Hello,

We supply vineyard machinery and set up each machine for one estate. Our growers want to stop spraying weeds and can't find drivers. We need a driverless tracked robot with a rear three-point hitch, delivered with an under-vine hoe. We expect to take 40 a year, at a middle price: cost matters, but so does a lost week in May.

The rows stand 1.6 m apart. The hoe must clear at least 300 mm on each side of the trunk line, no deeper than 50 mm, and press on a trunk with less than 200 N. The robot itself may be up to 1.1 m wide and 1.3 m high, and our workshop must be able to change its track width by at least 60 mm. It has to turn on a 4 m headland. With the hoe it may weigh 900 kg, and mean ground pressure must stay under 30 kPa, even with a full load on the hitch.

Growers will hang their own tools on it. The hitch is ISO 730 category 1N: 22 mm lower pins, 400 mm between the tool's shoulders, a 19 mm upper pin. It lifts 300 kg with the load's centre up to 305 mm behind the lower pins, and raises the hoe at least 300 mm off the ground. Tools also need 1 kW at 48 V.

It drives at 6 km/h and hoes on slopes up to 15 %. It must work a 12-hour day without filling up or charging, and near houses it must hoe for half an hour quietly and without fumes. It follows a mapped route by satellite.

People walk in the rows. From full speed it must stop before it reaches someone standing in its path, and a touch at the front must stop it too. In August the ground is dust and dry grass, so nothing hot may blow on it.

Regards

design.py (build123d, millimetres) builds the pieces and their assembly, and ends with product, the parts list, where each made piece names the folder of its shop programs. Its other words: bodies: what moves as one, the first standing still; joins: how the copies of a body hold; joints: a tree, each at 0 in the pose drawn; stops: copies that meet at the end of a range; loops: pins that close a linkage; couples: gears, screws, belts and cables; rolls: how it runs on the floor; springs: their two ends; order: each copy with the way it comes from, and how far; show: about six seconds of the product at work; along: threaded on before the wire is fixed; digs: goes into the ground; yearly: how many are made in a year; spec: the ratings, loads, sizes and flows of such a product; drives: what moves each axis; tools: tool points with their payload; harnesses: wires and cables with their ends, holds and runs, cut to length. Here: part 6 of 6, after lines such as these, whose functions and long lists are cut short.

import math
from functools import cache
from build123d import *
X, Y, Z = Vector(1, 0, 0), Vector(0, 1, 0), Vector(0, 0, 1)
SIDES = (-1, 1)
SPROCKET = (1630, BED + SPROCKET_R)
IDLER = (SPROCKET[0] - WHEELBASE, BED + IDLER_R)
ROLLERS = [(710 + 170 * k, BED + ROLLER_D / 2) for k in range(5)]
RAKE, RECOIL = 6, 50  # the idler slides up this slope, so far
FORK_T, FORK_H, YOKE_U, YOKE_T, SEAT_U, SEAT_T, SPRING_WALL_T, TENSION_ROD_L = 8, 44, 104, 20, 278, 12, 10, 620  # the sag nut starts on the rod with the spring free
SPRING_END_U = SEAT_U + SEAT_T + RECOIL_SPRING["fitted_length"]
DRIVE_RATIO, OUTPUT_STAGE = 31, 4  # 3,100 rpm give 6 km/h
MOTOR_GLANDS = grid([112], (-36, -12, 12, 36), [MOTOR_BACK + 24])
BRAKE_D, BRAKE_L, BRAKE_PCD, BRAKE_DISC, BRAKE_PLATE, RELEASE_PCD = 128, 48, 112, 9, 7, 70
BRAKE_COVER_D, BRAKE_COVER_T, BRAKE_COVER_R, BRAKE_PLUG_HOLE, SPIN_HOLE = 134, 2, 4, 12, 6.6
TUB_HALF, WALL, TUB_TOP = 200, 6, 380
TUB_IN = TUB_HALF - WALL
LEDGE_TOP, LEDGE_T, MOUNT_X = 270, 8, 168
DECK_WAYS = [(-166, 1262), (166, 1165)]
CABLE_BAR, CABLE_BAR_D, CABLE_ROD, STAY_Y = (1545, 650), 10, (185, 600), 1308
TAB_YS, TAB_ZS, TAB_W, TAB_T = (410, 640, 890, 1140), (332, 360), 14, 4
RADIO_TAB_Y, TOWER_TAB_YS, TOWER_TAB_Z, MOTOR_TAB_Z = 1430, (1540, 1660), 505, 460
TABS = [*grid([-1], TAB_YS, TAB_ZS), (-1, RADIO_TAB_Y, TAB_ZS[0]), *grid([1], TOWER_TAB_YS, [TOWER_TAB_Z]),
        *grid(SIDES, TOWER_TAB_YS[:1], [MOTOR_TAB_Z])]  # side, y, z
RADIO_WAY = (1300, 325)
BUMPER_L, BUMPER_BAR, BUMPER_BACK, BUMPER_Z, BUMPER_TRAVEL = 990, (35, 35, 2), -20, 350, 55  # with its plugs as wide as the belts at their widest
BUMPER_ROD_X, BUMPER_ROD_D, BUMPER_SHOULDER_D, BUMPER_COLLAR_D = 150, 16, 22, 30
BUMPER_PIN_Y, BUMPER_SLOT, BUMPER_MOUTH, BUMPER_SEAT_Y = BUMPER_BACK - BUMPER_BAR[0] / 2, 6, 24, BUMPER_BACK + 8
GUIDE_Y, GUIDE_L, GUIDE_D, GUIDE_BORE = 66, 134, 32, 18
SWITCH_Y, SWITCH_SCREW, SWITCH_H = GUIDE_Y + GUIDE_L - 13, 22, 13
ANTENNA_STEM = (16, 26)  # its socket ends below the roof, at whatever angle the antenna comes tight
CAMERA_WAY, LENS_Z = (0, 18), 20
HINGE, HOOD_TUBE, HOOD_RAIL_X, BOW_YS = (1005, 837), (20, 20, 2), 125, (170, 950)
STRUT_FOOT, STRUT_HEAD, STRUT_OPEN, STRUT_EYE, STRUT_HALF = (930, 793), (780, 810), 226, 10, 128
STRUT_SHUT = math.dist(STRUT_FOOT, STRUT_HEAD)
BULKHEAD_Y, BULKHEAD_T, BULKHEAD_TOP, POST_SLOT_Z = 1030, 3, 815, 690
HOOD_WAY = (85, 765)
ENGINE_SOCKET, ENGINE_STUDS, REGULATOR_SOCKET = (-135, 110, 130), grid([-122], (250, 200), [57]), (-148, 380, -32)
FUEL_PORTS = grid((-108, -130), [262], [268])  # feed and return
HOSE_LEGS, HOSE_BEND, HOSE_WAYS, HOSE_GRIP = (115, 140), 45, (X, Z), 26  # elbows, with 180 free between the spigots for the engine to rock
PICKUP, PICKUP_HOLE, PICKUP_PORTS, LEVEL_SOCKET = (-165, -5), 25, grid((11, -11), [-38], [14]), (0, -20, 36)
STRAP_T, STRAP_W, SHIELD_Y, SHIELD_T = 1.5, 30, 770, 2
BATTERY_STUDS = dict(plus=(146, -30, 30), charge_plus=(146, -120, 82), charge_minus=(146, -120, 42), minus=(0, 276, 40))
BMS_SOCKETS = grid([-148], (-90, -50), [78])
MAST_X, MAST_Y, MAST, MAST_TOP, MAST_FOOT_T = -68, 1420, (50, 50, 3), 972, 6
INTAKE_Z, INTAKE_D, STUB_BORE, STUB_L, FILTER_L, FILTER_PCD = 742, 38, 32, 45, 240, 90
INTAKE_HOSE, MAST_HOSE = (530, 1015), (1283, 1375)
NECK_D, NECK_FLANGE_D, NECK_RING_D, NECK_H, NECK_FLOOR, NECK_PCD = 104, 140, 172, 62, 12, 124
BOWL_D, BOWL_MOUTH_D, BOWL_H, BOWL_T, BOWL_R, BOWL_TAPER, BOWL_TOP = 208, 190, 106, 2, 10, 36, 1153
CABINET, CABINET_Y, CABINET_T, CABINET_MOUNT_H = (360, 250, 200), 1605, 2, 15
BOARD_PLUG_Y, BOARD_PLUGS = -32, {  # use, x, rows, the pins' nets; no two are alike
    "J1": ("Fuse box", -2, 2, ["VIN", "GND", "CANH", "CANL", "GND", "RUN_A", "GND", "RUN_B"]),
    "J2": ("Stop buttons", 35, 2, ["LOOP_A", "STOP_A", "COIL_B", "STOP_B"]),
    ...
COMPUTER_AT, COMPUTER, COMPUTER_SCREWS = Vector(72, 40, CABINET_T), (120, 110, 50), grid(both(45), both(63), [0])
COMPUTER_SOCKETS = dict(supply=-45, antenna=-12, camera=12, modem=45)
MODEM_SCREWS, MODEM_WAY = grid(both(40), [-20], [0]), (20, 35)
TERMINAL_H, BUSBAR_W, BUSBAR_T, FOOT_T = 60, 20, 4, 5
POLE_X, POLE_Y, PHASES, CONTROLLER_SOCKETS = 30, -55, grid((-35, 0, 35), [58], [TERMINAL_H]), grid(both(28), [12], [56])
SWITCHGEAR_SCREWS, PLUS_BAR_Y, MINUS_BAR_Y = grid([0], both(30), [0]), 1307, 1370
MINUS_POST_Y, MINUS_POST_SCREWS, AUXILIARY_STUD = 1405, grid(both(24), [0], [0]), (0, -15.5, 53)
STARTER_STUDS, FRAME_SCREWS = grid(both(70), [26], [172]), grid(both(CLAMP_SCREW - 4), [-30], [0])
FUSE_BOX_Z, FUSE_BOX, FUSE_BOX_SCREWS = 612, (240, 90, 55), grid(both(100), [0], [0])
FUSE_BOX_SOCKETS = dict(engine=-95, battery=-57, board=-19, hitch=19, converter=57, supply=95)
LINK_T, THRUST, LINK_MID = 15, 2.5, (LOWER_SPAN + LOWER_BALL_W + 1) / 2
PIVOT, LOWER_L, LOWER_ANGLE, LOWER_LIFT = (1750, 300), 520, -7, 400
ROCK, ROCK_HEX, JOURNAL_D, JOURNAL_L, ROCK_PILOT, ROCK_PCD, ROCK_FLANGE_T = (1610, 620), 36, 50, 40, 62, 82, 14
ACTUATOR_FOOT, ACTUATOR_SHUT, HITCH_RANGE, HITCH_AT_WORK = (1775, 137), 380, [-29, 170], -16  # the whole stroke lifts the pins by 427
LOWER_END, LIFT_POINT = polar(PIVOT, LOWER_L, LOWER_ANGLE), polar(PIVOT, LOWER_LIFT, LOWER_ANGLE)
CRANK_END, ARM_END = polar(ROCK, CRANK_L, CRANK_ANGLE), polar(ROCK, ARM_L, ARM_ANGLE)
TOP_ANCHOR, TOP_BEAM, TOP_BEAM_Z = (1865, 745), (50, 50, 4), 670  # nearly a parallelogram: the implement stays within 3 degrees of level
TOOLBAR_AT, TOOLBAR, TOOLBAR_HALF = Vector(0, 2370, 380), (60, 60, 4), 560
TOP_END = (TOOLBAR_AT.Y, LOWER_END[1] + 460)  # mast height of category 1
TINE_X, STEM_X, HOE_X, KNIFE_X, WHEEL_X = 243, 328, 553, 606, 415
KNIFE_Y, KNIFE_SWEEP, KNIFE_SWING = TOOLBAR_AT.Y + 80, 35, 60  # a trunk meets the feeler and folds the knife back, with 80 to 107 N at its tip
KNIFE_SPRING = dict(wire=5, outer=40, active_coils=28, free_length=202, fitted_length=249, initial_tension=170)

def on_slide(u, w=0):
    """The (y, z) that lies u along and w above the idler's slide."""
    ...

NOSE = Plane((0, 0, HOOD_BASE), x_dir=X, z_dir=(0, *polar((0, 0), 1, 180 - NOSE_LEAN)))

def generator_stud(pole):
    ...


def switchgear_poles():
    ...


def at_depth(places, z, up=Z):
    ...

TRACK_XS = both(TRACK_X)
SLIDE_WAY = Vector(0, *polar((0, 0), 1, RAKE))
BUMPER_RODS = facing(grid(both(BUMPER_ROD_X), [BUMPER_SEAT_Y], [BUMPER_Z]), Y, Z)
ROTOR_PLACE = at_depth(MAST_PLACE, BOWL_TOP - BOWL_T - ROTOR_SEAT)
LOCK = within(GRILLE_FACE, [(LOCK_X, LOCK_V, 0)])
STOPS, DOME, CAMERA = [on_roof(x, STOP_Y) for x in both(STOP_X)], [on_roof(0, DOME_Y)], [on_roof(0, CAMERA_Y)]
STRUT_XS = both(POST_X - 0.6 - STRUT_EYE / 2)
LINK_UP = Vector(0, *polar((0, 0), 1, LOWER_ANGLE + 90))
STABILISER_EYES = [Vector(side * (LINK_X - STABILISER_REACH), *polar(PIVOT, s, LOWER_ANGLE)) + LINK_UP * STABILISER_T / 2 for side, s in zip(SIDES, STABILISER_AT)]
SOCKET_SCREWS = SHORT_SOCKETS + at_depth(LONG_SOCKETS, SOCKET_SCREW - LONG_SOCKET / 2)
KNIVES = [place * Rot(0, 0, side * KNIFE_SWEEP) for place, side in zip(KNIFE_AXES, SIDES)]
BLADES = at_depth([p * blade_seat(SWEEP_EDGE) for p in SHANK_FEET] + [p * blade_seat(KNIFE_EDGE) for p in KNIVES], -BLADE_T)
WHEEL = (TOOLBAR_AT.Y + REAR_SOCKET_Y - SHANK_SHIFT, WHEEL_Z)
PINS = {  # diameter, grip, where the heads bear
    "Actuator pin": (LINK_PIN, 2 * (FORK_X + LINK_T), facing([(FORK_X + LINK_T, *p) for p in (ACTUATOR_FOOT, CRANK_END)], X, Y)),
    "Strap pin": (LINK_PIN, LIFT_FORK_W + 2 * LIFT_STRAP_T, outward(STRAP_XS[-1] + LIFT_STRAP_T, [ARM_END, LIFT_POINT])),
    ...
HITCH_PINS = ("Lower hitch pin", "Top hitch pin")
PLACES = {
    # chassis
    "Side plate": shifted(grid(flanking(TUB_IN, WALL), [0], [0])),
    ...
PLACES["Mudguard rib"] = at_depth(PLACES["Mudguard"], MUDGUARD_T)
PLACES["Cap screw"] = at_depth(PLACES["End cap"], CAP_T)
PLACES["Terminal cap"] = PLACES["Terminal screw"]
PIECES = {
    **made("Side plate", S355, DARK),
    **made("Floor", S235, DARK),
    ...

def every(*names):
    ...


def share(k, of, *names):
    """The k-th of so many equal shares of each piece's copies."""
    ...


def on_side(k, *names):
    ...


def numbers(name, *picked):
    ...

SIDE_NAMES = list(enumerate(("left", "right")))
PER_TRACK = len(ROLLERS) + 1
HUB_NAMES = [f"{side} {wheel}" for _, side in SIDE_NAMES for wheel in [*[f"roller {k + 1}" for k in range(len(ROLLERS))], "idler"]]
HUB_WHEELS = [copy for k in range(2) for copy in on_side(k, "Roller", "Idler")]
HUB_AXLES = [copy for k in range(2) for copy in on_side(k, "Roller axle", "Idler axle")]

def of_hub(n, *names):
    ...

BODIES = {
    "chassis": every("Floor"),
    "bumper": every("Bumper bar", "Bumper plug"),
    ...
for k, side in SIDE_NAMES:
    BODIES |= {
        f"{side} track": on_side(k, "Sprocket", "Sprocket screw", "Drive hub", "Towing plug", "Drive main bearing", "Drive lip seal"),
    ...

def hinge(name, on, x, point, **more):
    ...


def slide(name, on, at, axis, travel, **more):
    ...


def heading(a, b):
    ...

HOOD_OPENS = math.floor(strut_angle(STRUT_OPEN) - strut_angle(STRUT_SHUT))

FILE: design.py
# Track gauge, width of the hoe, depth of shanks and wheels and lengths of top link and lift rods are clamped settings, and no joints here
JOINTS = [
    *[slide(f"{side} bumper rod", "chassis", BUMPER_RODS[k].position, Y, [0, BUMPER_TRAVEL]) for k, side in SIDE_NAMES],
    hinge("bumper", "left bumper rod", -BUMPER_ROD_X, (BUMPER_PIN_Y, BUMPER_Z), axis=Z),
    hinge("hood", "chassis", 0, HINGE, axis=-X, range=[0, HOOD_OPENS], after={"hood latch": 90}, holds_by=["Gas spring tube-1", "Gas spring rod-1"]),
    {"name": "hood latch", "type": "hinge", "on": "hood", "moves": "hood latch", "at": LOCK[0].position, "axis": NOSE.z_dir, "range": [0, 90], "holds_by": ["Lock barrel-1", "Lock plug-1"]},
    hinge("actuator", "chassis", 0, ACTUATOR_FOOT),  # the hinges of hitch and struts turn only as far as their loops let them
    slide("hitch", "actuator", (0, *CRANK_END), heading(ACTUATOR_FOOT, CRANK_END), HITCH_RANGE),
    hinge("rockshaft", "chassis", 0, ROCK),
    hinge("dust rotor", "chassis", MAST_X, (MAST_Y, ROTOR_PLACE[0].position.Z), axis=Z),
    hinge("top link", "chassis", 0, TOP_ANCHOR),  # a ball at each end
]
LOOPS = [
    {"between": ["bumper", "right bumper rod"], "at": (BUMPER_ROD_X, BUMPER_PIN_Y, BUMPER_Z), "axis": Z, "type": "slot", "along": X},
    {"between": ["hitch", "rockshaft"], "at": (0, *CRANK_END), "axis": X},
    {"between": ["top link", "implement"], "at": (0, *TOP_END), "axis": X},
    {"between": ["right lower link", "implement"], "at": (LINK_MID, *LOWER_END), "type": "ball"},
    {"between": ["stabiliser", "right lower link"], "at": STABILISER_EYES[1], "axis": LINK_UP},
]
END_STOPS, COUPLES, SPRINGS = [], [], []
for k, side in SIDE_NAMES:
    x, link_x, rod_x, n = TRACK_XS[k], SIDES[k] * LINK_MID, SIDES[k] * BUMPER_ROD_X, k + 1
    JOINTS += [
        *[hinge(f"{side} {name}", "chassis", x, SPROCKET) for name in ("track", "carrier", "rotor")],
        *[hinge(f"{side} roller {r + 1}", "chassis", x, p) for r, p in enumerate(ROLLERS)],
        slide(f"{side} tensioner", "chassis", (x, *IDLER), SLIDE_WAY, [0, RECOIL]),
        hinge(f"{side} idler", f"{side} tensioner", x, IDLER),
        hinge(f"{side} lower link", "chassis", link_x, PIVOT),
        hinge(f"{side} lift rod", "rockshaft", link_x, ARM_END),
        hinge(f"{side} strut rod", "chassis", STRUT_XS[k], STRUT_FOOT),
        slide(f"{side} strut", f"{side} strut rod", (STRUT_XS[k], *STRUT_HEAD), heading(STRUT_FOOT, STRUT_HEAD), [0, STRUT_OPEN - STRUT_SHUT]),
        slide(f"{side} stop button", "hood", STOPS[k].position, -STOPS[k].z_axis.direction, [0, 5], holds_by=on_side(k, "Stop button body", "Stop button head")),
    ]
    LOOPS += [{"between": [f"{side} lift rod", f"{side} lower link"], "at": (link_x, *LIFT_POINT), "axis": X},
              {"between": [f"{side} strut", "hood"], "at": (STRUT_XS[k], *STRUT_HEAD), "axis": X}]
    END_STOPS += [{"joint": f"{side} tensioner", "at": 0, "between": on_side(k, "Sag nut", "Spring wall")},
                  {"joint": f"{side} tensioner", "at": RECOIL, "between": [f"Slide shoe-{2 * n}", f"Frame wall-{2 * n}"]},
                  {"joint": f"{side} bumper rod", "at": 0, "between": [f"Switch magnet-{n}", f"Guide bush-{n + 2}"]},
                  {"joint": f"{side} bumper rod", "at": BUMPER_TRAVEL, "between": [f"Bumper rod-{n}", f"Guide bush-{n}"]},
                  {"joint": f"{side} knife", "at": 0, "between": on_side(k, "Striker pad", "Knife buffer")},
                  {"joint": f"{side} knife", "at": KNIFE_SWING, "between": on_side(k, "Knife lever", "Stop post")}]
    COUPLES += [
        {"follows": f"{side} rotor", "drive": f"{side} track", "ratio": -DRIVE_RATIO, "between": on_side(k, "Drive sun", "Drive hub"), "unit": True},
        {"follows": f"{side} carrier", "drive": f"{side} track", "ratio": -OUTPUT_STAGE, "between": on_side(k, "Drive carrier", "Drive hub"), "unit": True},
        *[{"follows": HUB_NAMES[h], "drive": f"{side} track", "between": [HUB_WHEELS[h], f"Sprocket-{n}"], "belt": f"Track belt-{n}"} for h in range(PER_TRACK * k, PER_TRACK * n)],
    ]
    SPRINGS += [{"copy": f"Recoil spring-{n}", "from": [f"{side} tensioner", (x, *on_slide(SEAT_U + SEAT_T))], "to": ["chassis", (x, *on_slide(SPRING_END_U))]},
                {"copy": f"Bumper spring-{n}", "from": [f"{side} bumper rod", (rod_x, BUMPER_SEAT_Y, BUMPER_Z)], "to": ["chassis", (rod_x, GUIDE_Y, BUMPER_Z)]},
                {"copy": f"Knife spring-{n}", "from": ["implement", PLACES["Knife spring"][k].position],
                 "to": [f"{side} knife", at_depth(PLACES["Knife spring"], KNIFE_SPRING["fitted_length"])[k].position]}]
# with the stabiliser pinned, the lower links turn on their balls as on hinges
JOINTS += [hinge("implement", "left lower link", -LINK_MID, LOWER_END), hinge("stabiliser", "left lower link", STABILISER_EYES[0].X, tuple(STABILISER_EYES[0])[1:], axis=LINK_UP)]
for k, side in SIDE_NAMES:
    JOINTS += [hinge(f"{side} gauge wheel", "implement", SIDES[k] * WHEEL_X, WHEEL),
               hinge(f"{side} knife", "implement", SIDES[k] * KNIFE_X, (KNIFE_Y, TOOLBAR_AT.Z), axis=Z * SIDES[k], range=[0, KNIFE_SWING])]


def joined(how, *pairs):
    """Each copy of the first piece is joined to its share of the second's."""
    joins = []
    for first, second in pairs:
        a, b = [every(p) if isinstance(p, str) else p for p in (first, second)]
        count = max(len(a), len(b))
        joins += [[a[n * len(a) // count], b[n * len(b) // count], how] for n in range(count)]
    return joins


INNER_WALLS = numbers("Frame wall", 2, 3)
JOINS = [
    # MAG fillet welds; the bowl's rib is TIG welded, and so is the exhaust, in a jig, with its seams pickled afterwards
    *joined("weld", *[(name, "Side plate") for name in ("Floor", "Ledge", "Front plate", "Nose shelf", "Deck rail", "Tower top", ["Cable bar-1"], "Pivot shaft")],
            ("Cross beam", ["Side plate-1"]), ("Cross beam", ["Side plate-2"]), ("Tie tab", [f"Side plate-{1 + (side > 0)}" for side, _, _ in TABS]), ("Clamp pad", every("Cross beam") * 2),
            ("Top beam", "Floor"), ("Top link lug", "Top beam"), ("Actuator lug", "Floor"), ("Pivot lug", "Floor"), ("Pivot lug", "Pivot shaft"),
            ("Bumper guide", "Front plate"),
            ("Frame wall", "Frame top"), ("Frame wall", "Spring wall"), ("Frame top", "Spring wall"), ("Drive plate", INNER_WALLS), ("Support beam", INNER_WALLS), ("Fork arm", "Fork yoke"),
            ("Tail pipe", "Silencer"), ("Pipe hanger", "Tail pipe"), ("Spark arrester", "Tail pipe"),
            ("Hinge post", "Bulkhead"), (numbers("Cable bar", 2, 3), "Bulkhead"), (numbers("Cable bar", 2, 3), "Rod stay"),
            ("Mast foot", "Mast"), ("Mast apron", "Mast"), ("Mast plate", "Mast"), ("Mast gusset", "Mast"), ("Mast gusset", "Mast plate"), ("Intake stub", "Mast"), ("Bowl rib", "Intake bowl"),
            ("Bracket foot", "Bracket web"), ("Bracket arm", "Bracket web"), ("Bracket shelf", "Bracket arm"),
            ("Hood bow", ["Hood rail-1"]), ("Hood bow", ["Hood rail-2"]), ("Strut lug", "Hood rail"),
            ("Ball housing", "Lower link"), ("Stabiliser lug", "Lower link"), ("Lift strap", "Strap spacer"), ("Lift cheek", "Cheek spacer"),
            ("Clevis plate", "Toolbar"), ("Headstock leg", "Toolbar"), ("Short socket", "Toolbar"), ("Long socket", every("Toolbar") * 2 + every("Sleeve")),
            ("Weld nut", every("Short socket", "Long socket") + numbers("Sleeve", 1, 1, 2, 2)), ("Knife ear", "Sleeve"), ("Knife ear", "Knife housing"), ("Anchor post", "Sleeve"),
            ("Stop post", numbers("Knife ear", 2, 4)), ("Knife collar", "Knife shaft"), ("Feeler", "Knife shaft"), ("Spring post", "Knife lever"),
            ("Buffer seat", "Knife ear"), ("Striker pad", "Knife lever"),
            ("Pin stop", [*numbers("Clevis plate", 3, 4), "Top link lug-2", "Headstock leg-2"]), ("Wheel axle", "Wheel stem"), ("Mudguard", "Wheel stem"),
            ("Mudguard rib", "Mudguard"), ("Mudguard rib", "Wheel stem")),
    # the oversize and ribs by which bought bushes, plugs and clinch parts grip are left off
    *joined("press", ("Bearing outer ring", HUB_WHEELS), ("Shaft seal", HUB_WHEELS), ("Bearing inner ring", HUB_AXLES), ("Guide bush", every("Bumper guide") * 2),
            ("Bumper plug", "Bumper bar"), ("Bracket plug", "Bracket arm"), ("Pivot bush", "Knife housing"), ("Rotor inner ring", "Bowl post"),
            ("Clinch nut", "Cabinet base"), ("Standoff", "Cabinet base"), ("Filler cap", "Tank"), ("Pickup bush", "Tank"), ("Fuel pickup", "Pickup bush"), ("Terminal cap", "Terminal screw")),
    # polyurethane adhesive; the lid's seals are self-adhesive
    *joined("glue", ("Bow bead", "Hood"), ("Hood bow", "Bow bead"), ("Grille bead", "Hood"), ("Grille", "Grille bead"), ("Vent bead", "Hood"), ("Vent mesh", "Vent bead"),
            ("Dome", "Dome base"), ("Camera window", "Camera housing"), ("Lid seal", "Cabinet lid"),
            ("Tank pad", every("Heat shield", "Bulkhead")), ("Lock rail", "Grille"), ("Swirl ring", "Intake neck"), ("Rotor outer ring", "Dust rotor"), ("Apron seal", "Mast apron"), ("Vent baffle", "Rear cover"),
            ("Lap seal", "Cabinet base"), ("Corner seal", "Cabinet base")),
    # the hoses are pushed over their spigots and held by their clips
    *joined("press", ("Coolant hose", "Engine"), ("Coolant hose", "Radiator"), ("Intake hose", "Engine"), ("Intake hose", "Air filter"), ("Mast hose", "Air filter"), ("Mast hose", "Intake stub")),
    *joined("clamp", ("Coolant clip", "Coolant hose"), ("Air hose clip", every("Intake hose", "Mast hose")), *[(f"{name} clip", name) for name in (*HITCH_PINS, "Stabiliser pin")]),
]


# ---------------------------------------------------------------- order of assembly
def put(copies, way=None, travel=60, then=(), **more):
    copies = copies if isinstance(copies, list) else [copies] if copies[0] == "@" else every(copies)
    moves = {} if way is None else {"path": [Vector(way) * travel, *then]} if then else {"from": way, "travel": travel}
    return [{"put": copies, **moves, **more}]


def fit(*copies, travel=40, way=1, then=()):
    """Copies that come in along their own z: one step for all that come the same way. then: the further moves out into the open."""
    steps = []
    for group in copies:
        ways = {}
        for copy in every(group) if isinstance(group, str) else group:
            name, _, number = copy.rpartition("-")
            ways.setdefault(tuple(round(way * v, 5) for v in PLACES[name][int(number) - 1].z_axis.direction), []).append(copy)
        steps += [step for direction, alike in ways.items() for step in put(alike, direction, travel, then)]
    return steps


def pin_in(name, *picked, then=()):
    clips = [step for k in picked for step in put(numbers(f"{name} clip", k), -PLACES[name][k - 1].x_axis.direction, 2 * PINS[name][0] + 6, then)]
    return fit(numbers(name, *picked), travel=PINS[name][1] + 12, then=then) + clips


def aside(name, steps):
    return [{"group": name, "steps": steps}]


def shank_screw(n):
    """Its lock nut is run on first."""
    name, way = f"shank screw {n + 1}", PLACES["Shank screw"][n].z_axis.direction
    return aside(name, put([f"Shank screw-{n + 1}"]) + put([f"Shank lock nut-{n + 1}"], -way)) + put(f"@{name}", way, 40)


def hose_on(hose, clips, way, far_end=Y):
    return aside(hose.lower(), put([hose]) + put(clips[:1], -Y, 20) + put(clips[1:], far_end, 20)) + put(f"@{hose.lower()}", way, 28)


def hub_steps(n):
    inner, outer = of_hub(n, "Bearing inner ring"), of_hub(n, "Bearing outer ring")
    return aside(HUB_NAMES[n], put([HUB_WHEELS[n]]) + fit([inner[0], outer[0]]) + put([HUB_AXLES[n]], X, 130)
                 + fit([inner[1], outer[1]], of_hub(n, "Shaft seal"), of_hub(n, "Seal sleeve")))


def track_steps(k, side):
    def own(*names):
        return on_side(k, *names)

    out, hubs = X * SIDES[k], range(PER_TRACK * k, PER_TRACK * (k + 1))
    tensioner = (put(own("Fork yoke")) + put(own("Fork arm")[:1], -X) + put(own("Fork arm")[1:], X) + fit(own("Tension rod"))
                 + fit(*[[nut] for nut in own("Tension nut")], own("Spring seat")[:1], own("Recoil spring"), travel=TENSION_ROD_L)  # the seat's two nuts are jammed here, for good
                 + fit(own("Spring seat")[1:], travel=150, way=-1)
                 + put(f"@{side} idler", -SLIDE_WAY, 130) + fit(own("Slide shoe"), own("Idler screw"), travel=50))
    track = (put(own("Frame top")) + put(own("Spring wall"), -Z) + put(own("Frame wall")[:1], -X) + put(own("Frame wall")[1:], X) + put(own("Drive plate", "Support beam"), -out)
             + put(f"@{side} tensioner", -SLIDE_WAY, 780) + fit(own("Sag nut"), travel=100)
             + [step for n in hubs[:-1] for step in put(f"@{HUB_NAMES[n]}", -Z, 100)] + fit(own("Roller screw"))
             + put(own("Drive spindle", "Drive hub", "Towing plug", "Drive carrier", "Drive sun", "Drive main bearing", "Drive lip seal"), out, 160) + fit(own("Drive screw"))
             + put(own("Sprocket"), out, 100) + fit(own("Sprocket screw"))
             + put(own("Motor housing", "Motor stator", "Motor bearing", "Motor rotor"), -out) + fit(own("Motor bolt"), travel=200)
             + put(own("Brake body", "Brake disc"), -out) + fit(own("Brake screw"), own("Brake rim gasket", "Brake end gasket"), travel=60)
             + put(own("Brake cover"), -out) + fit(own("Release screw")))
    return ([step for n in hubs for step in hub_steps(n)] + aside(f"{side} tensioner", tensioner) + aside(f"{side} track unit", track)
            + put(f"@{side} track unit", out, 260) + fit(own("Clamp screw"), then=[Y * 120, out * 10, Z * 400])
            + put(own("Track belt"), in_place="wound"))  # the endless belt is levered on from the side, with the idler drawn back by the sag nut


def link_steps(k, side):
    def welded(name, spacer, sides):
        return aside(f"{side} {name} fork", put(on_side(k, spacer)) + put(on_side(k, sides)[:1], -X) + put(on_side(k, sides)[1:], X))

    out, back, down = X * SIDES[k], heading(PIVOT, LOWER_END), heading(ARM_END, LIFT_POINT)
    ends = [step for n, way in enumerate((-back, back)) for step in put(share(2 * k + n, 4, "Ball housing", "Link ball"), way)]
    return (aside(f"{side} lower link", put(on_side(k, "Lower link")) + ends + put(on_side(k, "Stabiliser lug"), -out)) + put(f"@{side} lower link", out, 50)
            + welded("upper", "Cheek spacer", "Lift cheek") + welded("lower", "Strap spacer", "Lift strap")
            + aside(f"{side} lift rod", put(on_side(k, "Levelling spindle")) + put(on_side(k, "Levelling nut"), down) + put(f"@{side} upper fork", -down) + put(f"@{side} lower fork", down))
            + put(f"@{side} lift rod", (0, 0.45, 0.9), 200) + put(on_side(k, "Fork washer"), Z))


def implement_steps():
    def blade_on(n):
        return put([every("Sweep", "Left knife", "Right knife")[n]], -Z) + fit(share(n, len(BLADES), "Blade screw"))

    shanks, nuts = every("Tine shank", "Hoe shank"), every("Weld nut")
    groups = [step for n, shank in enumerate(shanks) for step in aside(f"tool {shank}", put([shank]) + blade_on(n))]
    steps = (put("Toolbar") + put("Clevis plate", (0, -1, -1)) + put("Headstock leg", Z) + put(every("Short socket") + numbers("Long socket", 1, 2), Y)
             + fit(nuts[:4], numbers("Pin stop", 1, 2, 4)))
    for k, side in SIDE_NAMES:
        out, ears = X * SIDES[k], on_side(k, "Knife ear")
        groups += aside(f"{side} knife", put(on_side(k, "Knife shaft")) + put(on_side(k, "Knife collar"), Z, 160) + put(on_side(k, "Feeler"), -KNIVES[k].y_axis.direction) + blade_on(4 + k))
        groups += aside(f"{side} knife lever", put(on_side(k, "Knife lever")) + put(on_side(k, "Spring post", "Striker pad"), Z))
        groups += aside(f"{side} head", put(on_side(k, "Sleeve")) + put(numbers("Long socket", k + 3), -Y) + fit([nuts[4 + k], *nuts[6 + 2 * k:8 + 2 * k]])
                        + put(ears[:1], -Z) + put(ears[1:], Z) + put(on_side(k, "Knife housing", "Stop post", "Anchor post"), Z, 140) + put(on_side(k, "Buffer seat"), out)
                        + fit(on_side(k, "Pivot bush"), way=-1) + fit(on_side(k, "Knife buffer"))
                        + put(f"@{side} knife", -Z, 150) + put(f"@{side} knife lever", Z) + fit(on_side(k, "Lever screw")) + put(on_side(k, "Knife spring"), Z))
        groups += aside(f"{side} gauge wheel", put(on_side(k, "Wheel stem")) + put(on_side(k, "Wheel axle", "Mudguard"), out) + put(on_side(k, "Mudguard rib"), Z)
                        + put(on_side(k, "Wheel rim", "Wheel tyre"), out, 160) + fit(numbers("End cap", 5 + k), numbers("Cap screw", 5 + k)))
        steps += put(f"@{side} head", out, 220) + put(f"@{side} gauge wheel", -Z, 200)
    steps += [step for shank in shanks for step in put(f"@tool {shank}", -Z, 230)] + fit("Star knob") + [step for n in range(len(SOCKET_SCREWS)) for step in shank_screw(n)]
    return groups + aside("implement", steps) + put("@implement", Y, 200) + pin_in("Lower hitch pin", 1, 2)


CHASSIS_STEPS = (
    put("Floor") + put("Actuator lug", Z) + put("Pivot lug", -Y) + put("Cross beam", Z) + put(["Side plate-1"], -X, 100) + put("Front plate", -Y) + put(["Cable bar-1"], X)
    + put(["Side plate-2"], X, 100) + fit("Pivot shaft", travel=100) + put("Clamp pad", Z) + put("Ledge", Z, 150) + put("Tie tab", Z, 100, [Y * -250, Z * 400]) + put("Bumper guide", -Y, 100) + put(["Deck rail-1"], -X) + put(["Deck rail-2"], X)
    + put("Nose shelf", Z) + put("Tower top", Z) + put("Top beam", Y) + put("Top link lug", Y) + fit(["Pin stop-3"]) + fit("Wall grommet")
    + fit(numbers("Guide bush", 1, 2), travel=20, way=-1) + fit(numbers("Guide bush", 3, 4), travel=60, way=-1, then=[Z * 100])
    + put("Bumper switch", Y) + fit("Switch screw", travel=22, then=[Y * 60, Z * 100])
    + aside("bumper", put("Bumper bar") + [step for k in range(2) for step in put(on_side(k, "Bumper spacer"), X * SIDES[k], 370)] + fit("Bumper rod", "Bumper plug")
            + pin_in("Bumper pin", 1, 2) + fit("Bumper spring", travel=220))
    + put("@bumper", -Y, 140) + fit("Switch magnet", "Magnet screw", travel=70, then=[Z * 100])
    + put("Front guard", (0, -1, -1)) + fit("Guard screw", "Radar", "Radar screw", "Hood rest", "Implement socket", "Socket screw")
    + aside("bracket", put("Bracket web") + put("Bracket foot", X) + put("Bracket arm", Z) + put("Bracket shelf", Z) + fit("Bracket plug", "Modem", "Modem screw") + put("Radio housing", Z, 120) + fit("Housing screw"))
    + put("@bracket", -X) + fit("Bracket screw") + fit("Nose weight", "Nose weight screw", travel=80))
LIFT_STEPS = (
    put(every("Actuator case", "Actuator rod"), Z, 620) + pin_in("Actuator pin", 1, then=[Z * 620])
    + fit("Rock bearing", way=-1, then=[Z * -60, Y * -300]) + fit("Rock bearing screw", then=[Z * -60, Y * -300]) + put("Crank", (0, -1, -1)) + pin_in("Actuator pin", 2)
    + put(every("Rock spacer", "Crank spacer"), -Z) + put("Rockshaft", X, 450) + fit("Journal", travel=60, way=-1) + put(["Lift arm-1"], -X) + put(["Lift arm-2"], X)
    + [step for k, side in SIDE_NAMES for step in link_steps(k, side)] + fit(every("End cap")[:4], every("Cap screw")[:4]) + pin_in("Strap pin", 1, 2, 3, 4)
    + fit("Stabiliser") + pin_in("Stabiliser pin", 1, 2))
POWER_STEPS = (
    put("Battery", Z, 220) + fit("Battery screw", "Engine mount") + put(every("Engine", "Generator"), Z, 250) + fit(numbers("Engine screw", 1, 3), then=[Y * 40, Z * 450]) + fit(numbers("Engine screw", 2, 4))
    + [step for k, way in enumerate(HOSE_WAYS) for step in hose_on(f"Coolant hose-{k + 1}", on_side(k, "Coolant clip"), -way, way)]
    + aside("cooler", put("Shroud") + put(every("Fan frame", "Fan wheel"), Y) + fit("Fan screw") + put("Radiator", -Y, 90) + fit("Radiator screw")) + put("@cooler", -Y, 32) + fit("Shroud screw", travel=15)
    + aside("deck", put("Deck") + fit("Deck grommet") + put(every("Motor controller", "Contactor", "Main fuse", "Isolator", "Minus post", "Converter", "Battery frame"), Z) + fit("Unit screw")
            + put(every("Plus bar", "Minus bar", "Link bar"), Z) + fit("Terminal screw", "Terminal cap", "Starter battery") + fit("Battery clamp", "Battery clamp screw", travel=200))
    + put("@deck", Z, 30) + fit("Deck screw", "Heat shield", "Shield screw", ["Tank pad-1"])
    + aside("tank", put("Tank") + put("Pickup bush", Z) + put("Fuel pickup", Z, 300)) + put("@tank", Z, 320) + put("Tank strap", Z, 340) + fit("Strap screw")
    + hose_on("Intake hose-1", on_side(0, "Air hose clip"), Y)
    + aside("bulkhead", put("Bulkhead") + put("Hinge post", Z, 140) + fit(numbers("Cable bar", 2, 3)) + put(["Rod stay-1"], -X) + put(["Rod stay-2"], X)
            + put(["Tank pad-2"], -Y) + fit("Bulkhead grommet", "Fuse box", on_side(1, "Filter screw"), "Hanger mount", ["Hanger nut-1"]))
    + put("@bulkhead", Z, 300) + fit("Bulkhead screw", "Stay screw") + put(every("Air filter", "Filter cartridge"), Y)
    + fit(on_side(0, "Filter screw")) + hose_on("Mast hose-1", on_side(1, "Air hose clip"), Y)
    + aside("exhaust", put("Tail pipe") + put("Silencer", -X) + put("Pipe lagging", along="Tail pipe-1") + fit("Pipe hanger", "Spark arrester", travel=70))
    + put("@exhaust", Y, 14, [X * 420]) + fit("Exhaust screw", ["Hanger nut-2"], travel=22)
    + aside("bowl", put("Intake bowl") + put("Bowl rib", -Y)) + aside("rotor", put("Dust rotor") + put(every("Rotor inner ring", "Rotor outer ring"), -Z))
    + aside("pre-cleaner", put("Intake neck") + put("Bowl post", Z) + fit("Post screw") + put("Swirl ring", Z, 140) + put("@rotor", Z) + put("@bowl", Z, 120) + fit("Bowl knob"))
    + aside("mast", put("Mast foot") + fit("Mast", "Intake stub", "Mast apron", "Apron seal", "Mast plate", travel=180) + put("Mast gusset", -Z) + put("@pre-cleaner", Z) + fit("Neck screw"))
    + put("@mast", Y) + fit("Mast screw", travel=20, then=[Y * 200, Z * 400]) + fit("Cabinet mount")
    + aside("cabinet", put("Cabinet base") + fit("Clinch nut", "Cabinet grommet", "Cabinet gland", "Lap seal") + put(every("Standoff", "Corner seal"), -Z)) + put("@cabinet", Z)
    + fit("Cabinet screw", "Safety board", "Board screw", "Computer", "Computer screw"))
HOOD_STEPS = (
    aside("hood frame", put("Hood bow") + put("Hood rail", -Z) + put(["Strut lug-1"], -X) + put(["Strut lug-2"], X))
    + aside("dome", put("Dome base") + fit("Antenna") + fit("Dome", travel=80))
    + aside("camera housing", put("Camera housing") + fit("Camera window", travel=20, then=[Z * -60]))
    + aside("hood", put("Hood") + [step for name in ("Grille bead", "Grille") for step in put(name, path=[(0, 30, 0), (0, 0, -540)])]
            + [step for k, side in enumerate(SIDES) for copy in on_side(k, "Vent bead", "Vent mesh") for step in put([copy], X * -side)] + put("Bow bead", -Z) + put("@hood frame", -Z, 560)
            + put(every("Hood foot", "Lock rail"), Y) + fit("Grille screw", "Grille nut", every("Lock barrel", "Lock plug"), "Lock nut") + fit("Lock hook", way=-1)
            + fit("Dome gasket", "Dome spacer") + put("@dome", Z) + fit("Dome screw", every("Stop button body", "Stop button head"), "Stop button nut") + fit("Stop button contacts", way=-1)
            + fit("Camera", "Camera screw", "Camera gasket", travel=50) + put("@camera housing", CAMERA[0].z_axis.direction) + fit("Camera housing screw"))
    + [step for k in range(2) for step in put(on_side(k, "Gas spring tube", "Gas spring rod"), Z, 200)] + pin_in("Strut pin", 1, 2)
    + put("@hood", -Y, 150, [Z * 700]) + pin_in("Hinge pin", 1, 2, then=[Y * 100]) + pin_in("Strut pin", 3, 4, then=[Z * 12, Y * 300]) + fit("Filler cap", "Service cap")
    + aside("lid", put("Cabinet lid") + put("Lid seal", -Z, 200)) + put("@lid", Z, 25, [X * 390]) + fit("Lid screw", travel=12) + put("Tower lid", Z) + fit("Tower lid screw", travel=15)
    + aside("rear cover", put("Rear cover") + put(["Vent baffle-1"], X) + put(["Vent baffle-2"], -X)) + put("@rear cover", Z, 820) + fit("Cover screw", travel=15))
ORDER = (
    CHASSIS_STEPS + [step for k, side in SIDE_NAMES for step in track_steps(k, side)] + LIFT_STEPS + POWER_STEPS + HOOD_STEPS + implement_steps()
    + aside("top link", put("Top link") + fit("Top link nut", "Left-hand nut") + put("Ball end", heading(TOP_END, TOP_ANCHOR)) + put("Left-hand ball end", heading(TOP_ANCHOR, TOP_END)))
    + put("@top link", Z, 80) + pin_in("Top hitch pin", 1, 2))

# ---------------------------------------------------------------- wiring
# 48 V, 187 A at full load: battery with its own 250 A fuse, isolator, 200 A fuse, contactor, coated busbars, both motor controllers. The rubber boots of the lugs are left off
# The generator gives up to 140 A to the battery's charge port. The BMS sets the rectifier over CAN so that the cells take 40 A at most, and opens the port when the robot is off.
# 48 V, 33 A and 47 A during a lift: 50 A fuse, fuse box; from there hitch actuator 14 A, implement socket 25 A, converter 8 A, and KEY, from which the controllers precharge.
# 12 V, 25 A: converter and starter battery, fuse box; from there glow plugs, fuel and starter solenoids, fan, safety board, radar, computer and modem.
# The converter's output holds the fuse box's 12 V main relay, so the isolator switches the whole robot off.
# Each controller drives its motor's three phases (70 A, 135 A peak) and its brake, and reads its Hall encoder.
# Every stop button, both bumper switches and the radar break both stop channels: A above its relay's coil, B below.
# SAFE_A closes the contactor, after the precharge; SAFE_B enables the controllers. Hitch, implement socket and fuel solenoid need RUN_A and RUN_B, which follow them through diodes.
# CAN runs in two lines, terminated in the units at their ends: right controller, left controller, board with computer, fuse box; and actuator, fuse box, battery, rectifier.
def end(on, by, at, out, **more):
    return {"on": on, "by": by, "at": Vector(at), "out": out, **more}


def spot(copy, point):
    """A point of a piece, in the product."""
    name, _, number = copy.rpartition("-")
    return (PLACES[name][int(number) - 1] * Pos(point)).position


def own_end(copy, by, point, out, **more):
    return end(copy, by, spot(copy, point), out, **more)


def board_ends(*refs):
    return {ref: {"board": "Safety board-1", "ref": ref, "keyed": f"{BOARD_PLUGS[ref][2]}-row housing"} for ref in refs}


def box_end(socket, by, **more):
    return own_end("Fuse box-1", by, (FUSE_BOX_SOCKETS[socket], 0, FUSE_BOX[2]), Y, row=Z, keyed=f"{socket} key", **more)


def computer_end(socket, by):
    return own_end("Computer-1", by, (COMPUTER_SOCKETS[socket], -35, COMPUTER[2]), Z, keyed=f"{socket} coding")


def tie(on, at, along):
    return {"tie": on, "at": at, "along": along}


def fork(at, along):
    return {"at": at, "along": along}


def tab_tie(y, z, bundle, along=-Y, side=-1):
    return tie(f"Tie tab-{TABS.index((side, y, z)) + 1}", (side * (TUB_IN - TAB_W - bundle / 2), y, z), along)


def bar_tie(x, bundle, along):
    return tie("Cable bar-1", (x, CABLE_BAR[0] - (CABLE_BAR_D + bundle) / 2, CABLE_BAR[1]), along)


def rod_tie(k, y, bundle, way, along=-Y):
    return tie(f"Cable bar-{k + 2}", Vector(SIDES[k] * CABLE_ROD[0], y, CABLE_ROD[1]) + way * (CABLE_BAR_D + bundle) / 2, along)


def rail_tie(k, y, bundle):
    return tie(f"Hood rail-{k + 1}", (SIDES[k] * (HOOD_RAIL_X - (HOOD_TUBE[0] + bundle) / 2), y, HINGE[1]), -Y)


def braid(*via):
    return {"via": list(via), "cover": "braid"}


def heavy_lead(name, after, a, b, via, size, amps):
    return {"name": name, "after": after, "ends": {"a": a, "b": b}, "runs": [["a", *via, "b"]], "wires": [[name, "a.1", "b.1", size, amps]]}


def cores(a, b, size, *nets, first=(1, 1)):
    """Wires from pin to pin in turn; each net with its colour and current."""
    return [[net, f"{a}.{first[0] + n}", f"{b}.{first[1] + n}", f"{size} {colour}", amps] for n, (net, colour, amps) in enumerate(nets)]


def screened(kind, d, a, b, nets, first=(1, 1)):
    """A screened cable from pin to pin in turn."""
    return {"kind": kind, "d": d, "from": a, "to": b, "cores": [[net, str(first[0] + n), str(first[1] + n), colour, amps] for n, (net, colour, amps) in enumerate(nets)]}


def can_cable(a, b, first, nets):
    return screened("2x0.34 screened twisted-pair cable", 5.1, a, b, nets, first)


def in_series(net, colour, *pins):
    """The wires of a stop channel, from contact to contact; net names its two ends."""
    pairs = list(zip(pins[::2], pins[1::2]))
    nets = [net[0], *[f"{net[0]}{n}" for n in range(1, len(pairs) - 1)], net[1]]
    return [[name, *pair, f"0.5 mm2 {colour} flex", 0.1] for name, pair in zip(nets, pairs)]


def gland(copy):
    return {"by": copy, "at": spot(copy, (0, 0, CABINET_T / 2)), "along": -Z}


CAN, CAN2 = [[(f"{bus}H", "yellow", 0.1), (f"{bus}L", "green", 0.1)] for bus in ("CAN", "CAN2")]
HALL = [("HALL_5V", "red", 0.1), ("HALL_0V", "black", 0.1), ("HALL_A", "yellow", 0.1), ("HALL_B", "green", 0.1), ("HALL_C", "blue", 0.1)]
ENABLE = [("SAFE_B", "violet", 0.1), ("GND", "black", 0.1)]
LOW_TAB, HIGH_TAB = TAB_ZS
HEAVY_PINS = dict(amps=25, mm2=4)  # Deutsch DTP
HARNESSES = [
    heavy_lead("Battery plus", "@deck", own_end("Battery-1", "ring M8", BATTERY_STUDS["plus"], Y, row=X, after="Battery-1"), own_end("Isolator-1", "ring M8", switchgear_poles()[1], -Y, row=Z),
               [335, (162, 1130, 315), (*DECK_WAYS[1], TUB_TOP), (178, 1190, 448)], "50 mm2 red silicone", 187),
    heavy_lead("Battery minus", "@deck", own_end("Battery-1", "ring M8", BATTERY_STUDS["minus"], X, row=Y, after="Battery-1"),
               own_end("Minus post-1", "ring M8", (0, MINUS_POST_Y - MINUS_BAR_Y, TERMINAL_H), Y, row=Z), [385, (60, 1370, 315), (30, 1490, 345), (5, 1520, 410)], "50 mm2 black silicone", 187),
    *[heavy_lead(f"Generator {pole}", "Engine screw-4", own_end("Generator-1", "ring M8", generator_stud(pole), Y, row=X), own_end("Battery-1", "ring M8", BATTERY_STUDS[f"charge_{pole}"], -Y, row=X),
                 [265, (172, 795, LEDGE_TOP + BATTERY_STUDS[f"charge_{pole}"][2])], f"35 mm2 {colour} silicone", 140) for pole, colour in (("plus", "red"), ("minus", "black"))],
    {"name": "Auxiliary supply", "after": "@bulkhead",
     "ends": {"box": box_end("supply", "SB50"), "plus": own_end("Main fuse-1", "ring M6", AUXILIARY_STUD, -Y, row=Z), "minus": own_end("Minus post-1", "ring M8", (0, 0, TERMINAL_H), X, row=Z)},
     "holds": {"y": fork((95, 1190, 555), (0, 0.5, -0.87))},
     "runs": [braid("box", 98, "y"), ["y", 135, (90, 1200, 470), "plus"], ["y", 285, (60, 1300, 500), (45, 1390, 480), "minus"]],
     "wires": [["+48V", "box.1", "plus.1", "16 mm2 red silicone", 47], ["0V", "box.2", "minus.1", "16 mm2 black silicone", 47]]},
    {"name": "Converter", "after": "@bulkhead",
     "ends": {"box": box_end("converter", "Deutsch 4", **HEAVY_PINS), "unit": own_end("Converter-1", "lead", (0, 0, 45), Z, row=X)},
     "runs": [braid("box", 215, (62, 1155, 570), "unit")],
     "wires": cores("box", "unit", "4 mm2 silicone", ("+48V", "orange", 8), ("0V", "blue", 8), ("+14V", "red", 25), ("GND", "black", 25))},
    {"name": "Starter battery", "after": "@bulkhead",
     "ends": {"box": box_end("battery", "Deutsch 2", **HEAVY_PINS), **{pole: own_end("Starter battery-1", "ring M6", Vector(STARTER_STUDS[k]) + 2 * Z, X * -SIDES[k], row=Z) for k, pole in enumerate(("plus", "minus"))}},
     "holds": {"y": fork((-72, 1160, 600), (-0.3, 0.8, -0.5))},
     "runs": [braid("box", 53, "y"), ["y", 95, "plus"], ["y", 74, "minus"]],
     "wires": [["BAT12", "box.1", "plus.1", "4 mm2 red silicone", 25], ["GND", "box.2", "minus.1", "4 mm2 black silicone", 25]]},
    {"name": "Engine", "after": "@bulkhead",
     "ends": {"box": box_end("engine", "Deutsch 12"), "engine": own_end("Engine-1", "Deutsch 6", ENGINE_SOCKET, -X, row=Y), "fan": own_end("Fan frame-1", "Superseal 2", (-50, 0, 56), -X, row=Z),
              "bms": own_end("Battery-1", "M12 5", BMS_SOCKETS[1], Y, after="Battery-1", keyed="pins"), "level": own_end("Fuel pickup-1", "Deutsch 2", LEVEL_SOCKET, -Y, row=X),
              **{name: own_end("Starter battery-1", "ring M6", at, Y, row=Z) for name, at in zip(("plus", "minus"), STARTER_STUDS)},
              **{name: own_end("Engine-1", "ring M8", at, -X, row=Z) for name, at in zip(("starter", "earth"), ENGINE_STUDS)}},
     "holds": {"y": fork((*DECK_WAYS[0], 480), -Z), **{f"t{y}": tab_tie(y, LOW_TAB, 18 if y > 500 else 9) | {"after": "Battery-1"} for y in TAB_YS}},
     "runs": [braid("box", 265, (-115, 1220, 600), "y"), ["plus", 120, "y"], ["minus", 215, (-60, 1250, 555), "y"], braid("y", 250, (*DECK_WAYS[0], TUB_TOP), "t1140", 260, "t890", 260, "t640"),
              ["t640", 205, (-178, 540, 410), "starter"], ["t640", 240, (-170, 510, 410), "earth"], braid("t640", 240, "t410"), braid("t410", 260, (-150, 360, 380), (-200, 365, 480), "engine"),
              braid("t410", 390, (-155, 300, 385), (-140, 225, 540), "fan"), ["t1140", 120, "bms"], braid("t640", 560, (-165, 600, 420), (-200, 740, 690), "level")],
     "wires": [["BAT12", "plus.1", "starter.1", "16 mm2 red silicone", 60], ["GND", "minus.1", "earth.1", "16 mm2 black silicone", 60],
               *cores("box", "engine", "1.5 mm2", ("START", "white", 6), ("GLOW", "brown", 9), ("FUEL", "orange", 1)),
               *cores("box", "engine", "0.5 mm2", ("OIL", "grey", 0.1), ("COOLANT", "violet", 0.1), first=(4, 4)),
               *cores("box", "fan", "1.5 mm2", ("FAN", "red", 8), ("GND", "black", 8), first=(7, 1)),
               *cores("box", "level", "0.5 mm2", ("LEVEL", "blue", 0.1), ("GND", "black", 0.1), first=(11, 1))],
     "cables": [can_cable("box", "bms", (9, 4), CAN2)]},
    {"name": "Charge control", "after": "Engine screw-4",
     "ends": {"bms": own_end("Battery-1", "M12 5", BMS_SOCKETS[0], -Y, keyed="sockets"), "regulator": own_end("Generator-1", "M12 5", REGULATOR_SOCKET, Y, keyed="pins")},
     "runs": [["bms", 230, "regulator"]], "cables": [can_cable("bms", "regulator", (4, 4), CAN2)]},
    *[{"name": name, "after": "@tank", "ends": {"tank": own_end("Fuel pickup-1", "fitting", a, -Y), "filter": own_end("Engine-1", "fitting", b, Y)},
       "runs": [["tank", 345, (PICKUP[0] + a[0], SHIELD_Y - 40, 715), "filter"]], "cables": [{"kind": "NBR fuel hose 12x8", "d": 12, "from": "tank", "to": "filter"}]}
      for name, a, b in zip(("Fuel line", "Fuel return"), PICKUP_PORTS, FUEL_PORTS)],
    {"name": "Hitch", "after": "@bulkhead",
     "ends": {"box": box_end("hitch", "M40 8"), "actuator": own_end("Actuator case-1", "Deutsch 4", (202, 60, 0), Z, row=X, **HEAVY_PINS),
              "socket": own_end("Implement socket-1", "screw", (0, 0, -20), -Y, row=X)},
     "holds": {"r1": rod_tie(1, 1370, 14, -Z, Y), **{f"t{y}": tab_tie(y, TOWER_TAB_Z, 14, Y, 1) for y in TOWER_TAB_YS}},
     "runs": [braid("box", 280, "r1", 205, "t1540", 125, "t1660"), braid("t1660", 295, (110, 1735, 470), (20, 1720, 430), "actuator"), braid("t1660", 165, "socket")],
     "wires": [*cores("box", "actuator", "2.5 mm2", ("HITCH", "red", 14), ("0V", "black", 14)), *cores("box", "socket", "6 mm2 silicone", ("TOOL", "orange", 25), ("0V", "blue", 25), first=(3, 1))],
     "cables": [screened("2x0.5 screened twisted-pair cable", 5.6, "box", "actuator", CAN2, (5, 3))]},
    {"name": "Control", "after": "Computer screw-1",
     "ends": {**board_ends("J1", "J3", "J4", "J5"), "box": box_end("board", "Deutsch 8"), "coil": own_end("Contactor-1", "Superseal 4", (-70, 0, 23), -X, row=Y),
              **{name: own_end(f"Motor controller-{k + 1}", "Deutsch 12", CONTROLLER_SOCKETS[1 - k], Z, row=X, keyed=f"key {'AB'[k]}") for k, name in enumerate(("near", "far"))},
              **{side: own_end(f"Bumper switch-{k + 1}", "lead", (-SIDES[k] * (SWITCH_SCREW + 6), 0, -SWITCH_H / 2), X * -SIDES[k], row=Y) for k, side in SIDE_NAMES},
              "radar": own_end("Radar-1", "M12 8", (0, 0, 0), Y)},
     "holds": {"y": fork((-80, 1545, 800), (0.2, -0.5, -0.85)), "gland": gland("Cabinet grommet-1"), "bar": bar_tie(-120, 13, -X), "r1": rod_tie(0, 1420, 13, X), "r2": rod_tie(0, 1340, 12, X),
               **{f"t{y}": tab_tie(y, HIGH_TAB, 7) | {"after": "Battery-1"} for y in TAB_YS},
               "shelf": {"by": "tape", "on": "Nose shelf-1", "at": (-70, 175, TUB_TOP - 3.5), "along": -Y}},
     "runs": [["J1", 110, "y"], ["J3", 130, "y"], ["J4", 120, "y"], ["J5", 115, "y"], braid("y", 84, "gland", 100, "bar", 160, "r1", 81, "r2"), braid("r1", 195, (-120, 1375, 550), "near"),
              braid("near", 295, (0, 1420, 560), "far"), braid("r2", 260, (-125, 1285, 520), (-122, 1265, 430), "coil"), braid("r2", 300, (-80, 1220, 635), "box"),
              braid("r2", 395, (-182, 1275, 500), (-177, 1262, TUB_TOP), "t1140", 260, "t890", 260, "t640", 240, "t410", 280, (-135, 295, 360), (-100, 235, 358), "shelf"),
              ["shelf", 85, (-88, 165, 368), "left"], braid("shelf", 230, (20, 150, 368), "right"), braid("shelf", 145, "radar")],
     "wires": [*cores("J1", "box", "0.75 mm2", ("VIN", "red", 3), ("GND", "black", 3)), ["RUN_A", "J1.6", "box.6", "0.5 mm2 orange", 0.1], ["RUN_B", "J1.8", "box.7", "0.5 mm2 violet", 0.1],
               *cores("J4", "coil", "0.5 mm2", ("SAFE_A", "orange", 0.5), ("GND", "black", 0.5), ("MIRROR", "brown", 0.1), ("GND", "black", 0.1)),
               *cores("J5", "near", "0.5 mm2", *ENABLE), *cores("near", "far", "0.5 mm2", *ENABLE, first=(7, 1)),
               ["KEY", "box.8", "near.6", "0.75 mm2 blue", 2], ["KEY", "near.12", "far.6", "0.75 mm2 blue", 1],
               *in_series(("STOP_A", "COIL_A"), "white", "J3.1", "left.1", "left.2", "right.1", "right.2", "radar.3", "radar.4", "J3.2"),
               *in_series(("STOP_B", "LOW_B"), "grey", "J3.3", "left.3", "left.4", "right.3", "right.4", "radar.5", "radar.6", "J3.4"),
               *cores("J3", "radar", "0.5 mm2", ("+12V", "red", 0.3), ("GND", "black", 0.3), first=(5, 1))],
     "cables": [can_cable("J1", "box", (3, 3), CAN), can_cable("J5", "near", (3, 3), CAN), can_cable("near", "far", (9, 3), CAN)]},
    {"name": "Hood", "after": "Strut pin clip-4",
     "ends": {**board_ends("J2"), "receiver": computer_end("antenna", "SMA"), "video": computer_end("camera", "BNC"),
              "antenna": own_end("Antenna-1", "SMA", (0, 0, -ANTENNA_STEM[1]), -Z), "camera": own_end("Camera-1", "BNC", CAMERA_WAY, -Z),
              **{side: own_end(f"Stop button contacts-{k + 1}", "screw", (0, 19, -38), Y, row=X, pitch=4) for k, side in SIDE_NAMES}},
     "holds": {"y": fork((68, 1540, 810), (0.1, -0.3, -0.95)), "gland": gland("Cabinet gland-1"), "bar": bar_tie(120, 8, X), "r1": rod_tie(1, 1420, 8, -X), "r2": rod_tie(1, 1230, 9, Z),
               "h1": rail_tie(1, 890, 9), "h2": rail_tie(1, 745, 9), "h3": rail_tie(1, 480, 4), "h4": rail_tie(1, 220, 4), "h5": rail_tie(0, 735, 6)},
     "runs": [braid("J2", 225, (-20, 1590, 840), "y"), ["receiver", 145, (65, 1580, 850), "y"], ["video", 150, (85, 1580, 860), "y"],
              braid("y", 95, "gland", 100, "bar", 160, "r1", 200, "r2", 490, (95, 1120, 740), (HOOD_WAY[0], BULKHEAD_Y, HOOD_WAY[1]), (70, 960, 790), "h1", 150, "h2"),
              ["h2", 200, (60, 670, 805), "antenna"], ["h2", 275, "h3", 270, "h4", 200, (40, 130, 810), "camera"],
              braid("h2", 180, (125, 710, 815), (195, 700, 830), "right"), braid("h2", 275, (60, 720, 845), (-60, 770, 845), "h5", 175, (-125, 705, 815), (-195, 695, 830), "left")],
     "wires": [*in_series(("LOOP_A", "STOP_A"), "white", "J2.1", "right.1", "right.2", "left.1", "left.2", "J2.2"),
               *in_series(("COIL_B", "STOP_B"), "grey", "J2.3", "right.3", "right.4", "left.3", "left.4", "J2.4")],
     "cables": [{"kind": "coax RG316", "d": 2.5, "from": "receiver", "to": "antenna", "amps": 0.1}, {"kind": "coax RG316", "d": 2.5, "from": "video", "to": "camera", "amps": 0.2}]},
    {"name": "Computer", "after": "Computer screw-1", "ends": {**board_ends("J7"), "unit": computer_end("supply", "M12 4")},
     "runs": [{"via": ["J7", 180, (-20, 1625, 830), (5, 1615, 855), "unit"], "cover": "twisted"}], "wires": cores("J7", "unit", "0.5 mm2", ("+12V", "red", 1.7), ("GND", "black", 1.7), *CAN)},
    {"name": "Modem", "after": "Computer screw-1",
     "ends": {"computer": computer_end("modem", "M12 8"), "modem": own_end("Modem-1", "M12 8", MODEM_WAY, -Z)},
     "holds": {"gland": gland("Cabinet gland-2"), "bar": bar_tie(-45, 6, -X), "tab": tab_tie(RADIO_TAB_Y, LOW_TAB, 6)},
     "runs": [["computer", 350, (90, 1590, 890), (10, 1540, 860), "gland", 100, "bar", 475, (-90, 1540, 590), (-75, 1535, 400), (-130, 1500, 335), "tab", 345, (-155, 1345, 327), (-TUB_HALF, *RADIO_WAY),
               (-260, 1285, 365), "modem"]],
     "cables": [{"kind": "Cat6 cable with PoE", "d": 6, "from": "computer", "to": "modem", "amps": 0.4}]},
]
for k, side in SIDE_NAMES:
    controller, motor, cover, out = *on_side(k, "Motor controller", "Motor housing", "Brake cover"), SIDES[k]
    glands = sorted((spot(motor, p) for p in MOTOR_GLANDS), key=lambda p: p.Y)
    HARNESSES += [heavy_lead(f"{side.title()} phase {phase}", "@deck", own_end(controller, "ring M6", at, Y, row=Z), end(motor, "lead", gland, Z), [length], "25 mm2 orange silicone", 70)
                  for phase, at, gland, length in zip("UVW", PHASES[::-out], glands, (230, 250, 285))]
    HARNESSES += [{
        "name": f"{side.title()} encoder and brake", "after": "@deck",
        "ends": {"controller": own_end(controller, "Deutsch 8", CONTROLLER_SOCKETS[k], Z, row=X), "motor": end(motor, "lead", glands[3], Z, row=X),
                 "brake": own_end(f"Brake body-{k + 1}", "M8 3", (0, RELEASE_PCD / 2, BRAKE_L), X * -out, row=Y)},
        "holds": {"tab": tab_tie(TOWER_TAB_YS[0], MOTOR_TAB_Z, 7, Y, out),
                  "cover": {"by": "tape", "on": cover, "at": spot(cover, (BRAKE_COVER_D / 2 + BRAKE_COVER_T + 2, 0, 10)), "along": X * -out}},
        "runs": [braid("controller", 175, (out * 160, 1445, 505), "tab"), braid("tab", 245, (out * 170, 1650, 410), "motor"),
                 braid("tab", 320, (out * 120, 1630, 430), "cover", 170, (out * 25, 1630, 235), "brake")],
        "wires": cores("controller", "brake", "0.5 mm2", ("BRAKE", "white", 0.7), ("BRAKE_0V", "brown", 0.7), first=(6, 1)),
        "cables": [screened("5x0.34 screened cable", 6.1, "controller", "motor", HALL)]}]

product = {
    "name": "Tracked vineyard robot with under-vine hoe",
    "yearly": 40,
    "pieces": PIECES,
    "bodies": BODIES,
    "joins": JOINS,
    "joints": JOINTS,
    "loops": LOOPS,
    "stops": END_STOPS,
    "couples": COUPLES,
    "springs": SPRINGS,
    "drives": [
        # 9.5 and 18 N m at the motor, through 31:1 at 94 %
        *[{"joint": f"{side} track", "by": on_side(k, "Motor stator", "Motor rotor"), "rated": 275, "peak": 520, "speed": 600, "brake": True} for k, side in SIDE_NAMES],
        {"joint": "hitch", "by": every("Actuator case", "Actuator rod"), "rated": 10000, "peak": 10000, "speed": 25, "brake": True},
    ],
    # 300 kg with its centre up to 305 behind the pins, 200 kg at 610; more would eat into the 31 % in hand against tipping up a 15 % slope
    "tools": [{"on": "Toolbar-1", "at": (0, *LOWER_END), "payload_kg": 300}],
    # the belts lie on the ground, and the sprockets roll on their inside
    "rolls": {"along": -Y, "wheels": [[f"{side} track", f"Sprocket-{k + 1}"] for k, side in SIDE_NAMES]},
    "digs": every("Tine shank", "Hoe shank", "Sweep", "Left knife", "Right knife", "Knife shaft", "Blade screw"),
    "harnesses": HARNESSES,
    "order": ORDER,
    "show": [
        {"move": {"hitch": HITCH_AT_WORK}, "seconds": 0.5},
        {"move": {"roll": 350, "left knife": KNIFE_SWING, "right knife": KNIFE_SWING}, "seconds": 1},
        {"move": {"roll": 700, "left knife": 0, "right knife": 0}, "seconds": 1},
        {"move": {"hitch": HITCH_RANGE[1]}, "seconds": 1.5},
        {"move": {"roll": 0}, "seconds": 1.5},
        {"move": {"hitch": 0}, "seconds": 1.5},
        {"move": {"left bumper rod": BUMPER_TRAVEL}, "seconds": 0.3},
        {"move": {"right bumper rod": BUMPER_TRAVEL}, "seconds": 0.3},
        {"move": {"left bumper rod": 0, "right bumper rod": 0}, "seconds": 0.3},
    ],
    "spec": {
        "grams": 843000,
        "volts": 48,
        "loads": [{"on": "Toolbar-1", "newtons": 2950, "way": -Z, "at": TOOLBAR_AT}],
        "flows": [{"of": "air", "bar": 0.02, "in": (MAST_X + NECK_RING_D / 2, MAST_Y, BOWL_TOP - BOWL_H + 10), "out": (MAST_X, INTAKE_HOSE[0], INTAKE_Z), "bore": 12}],
    },
}
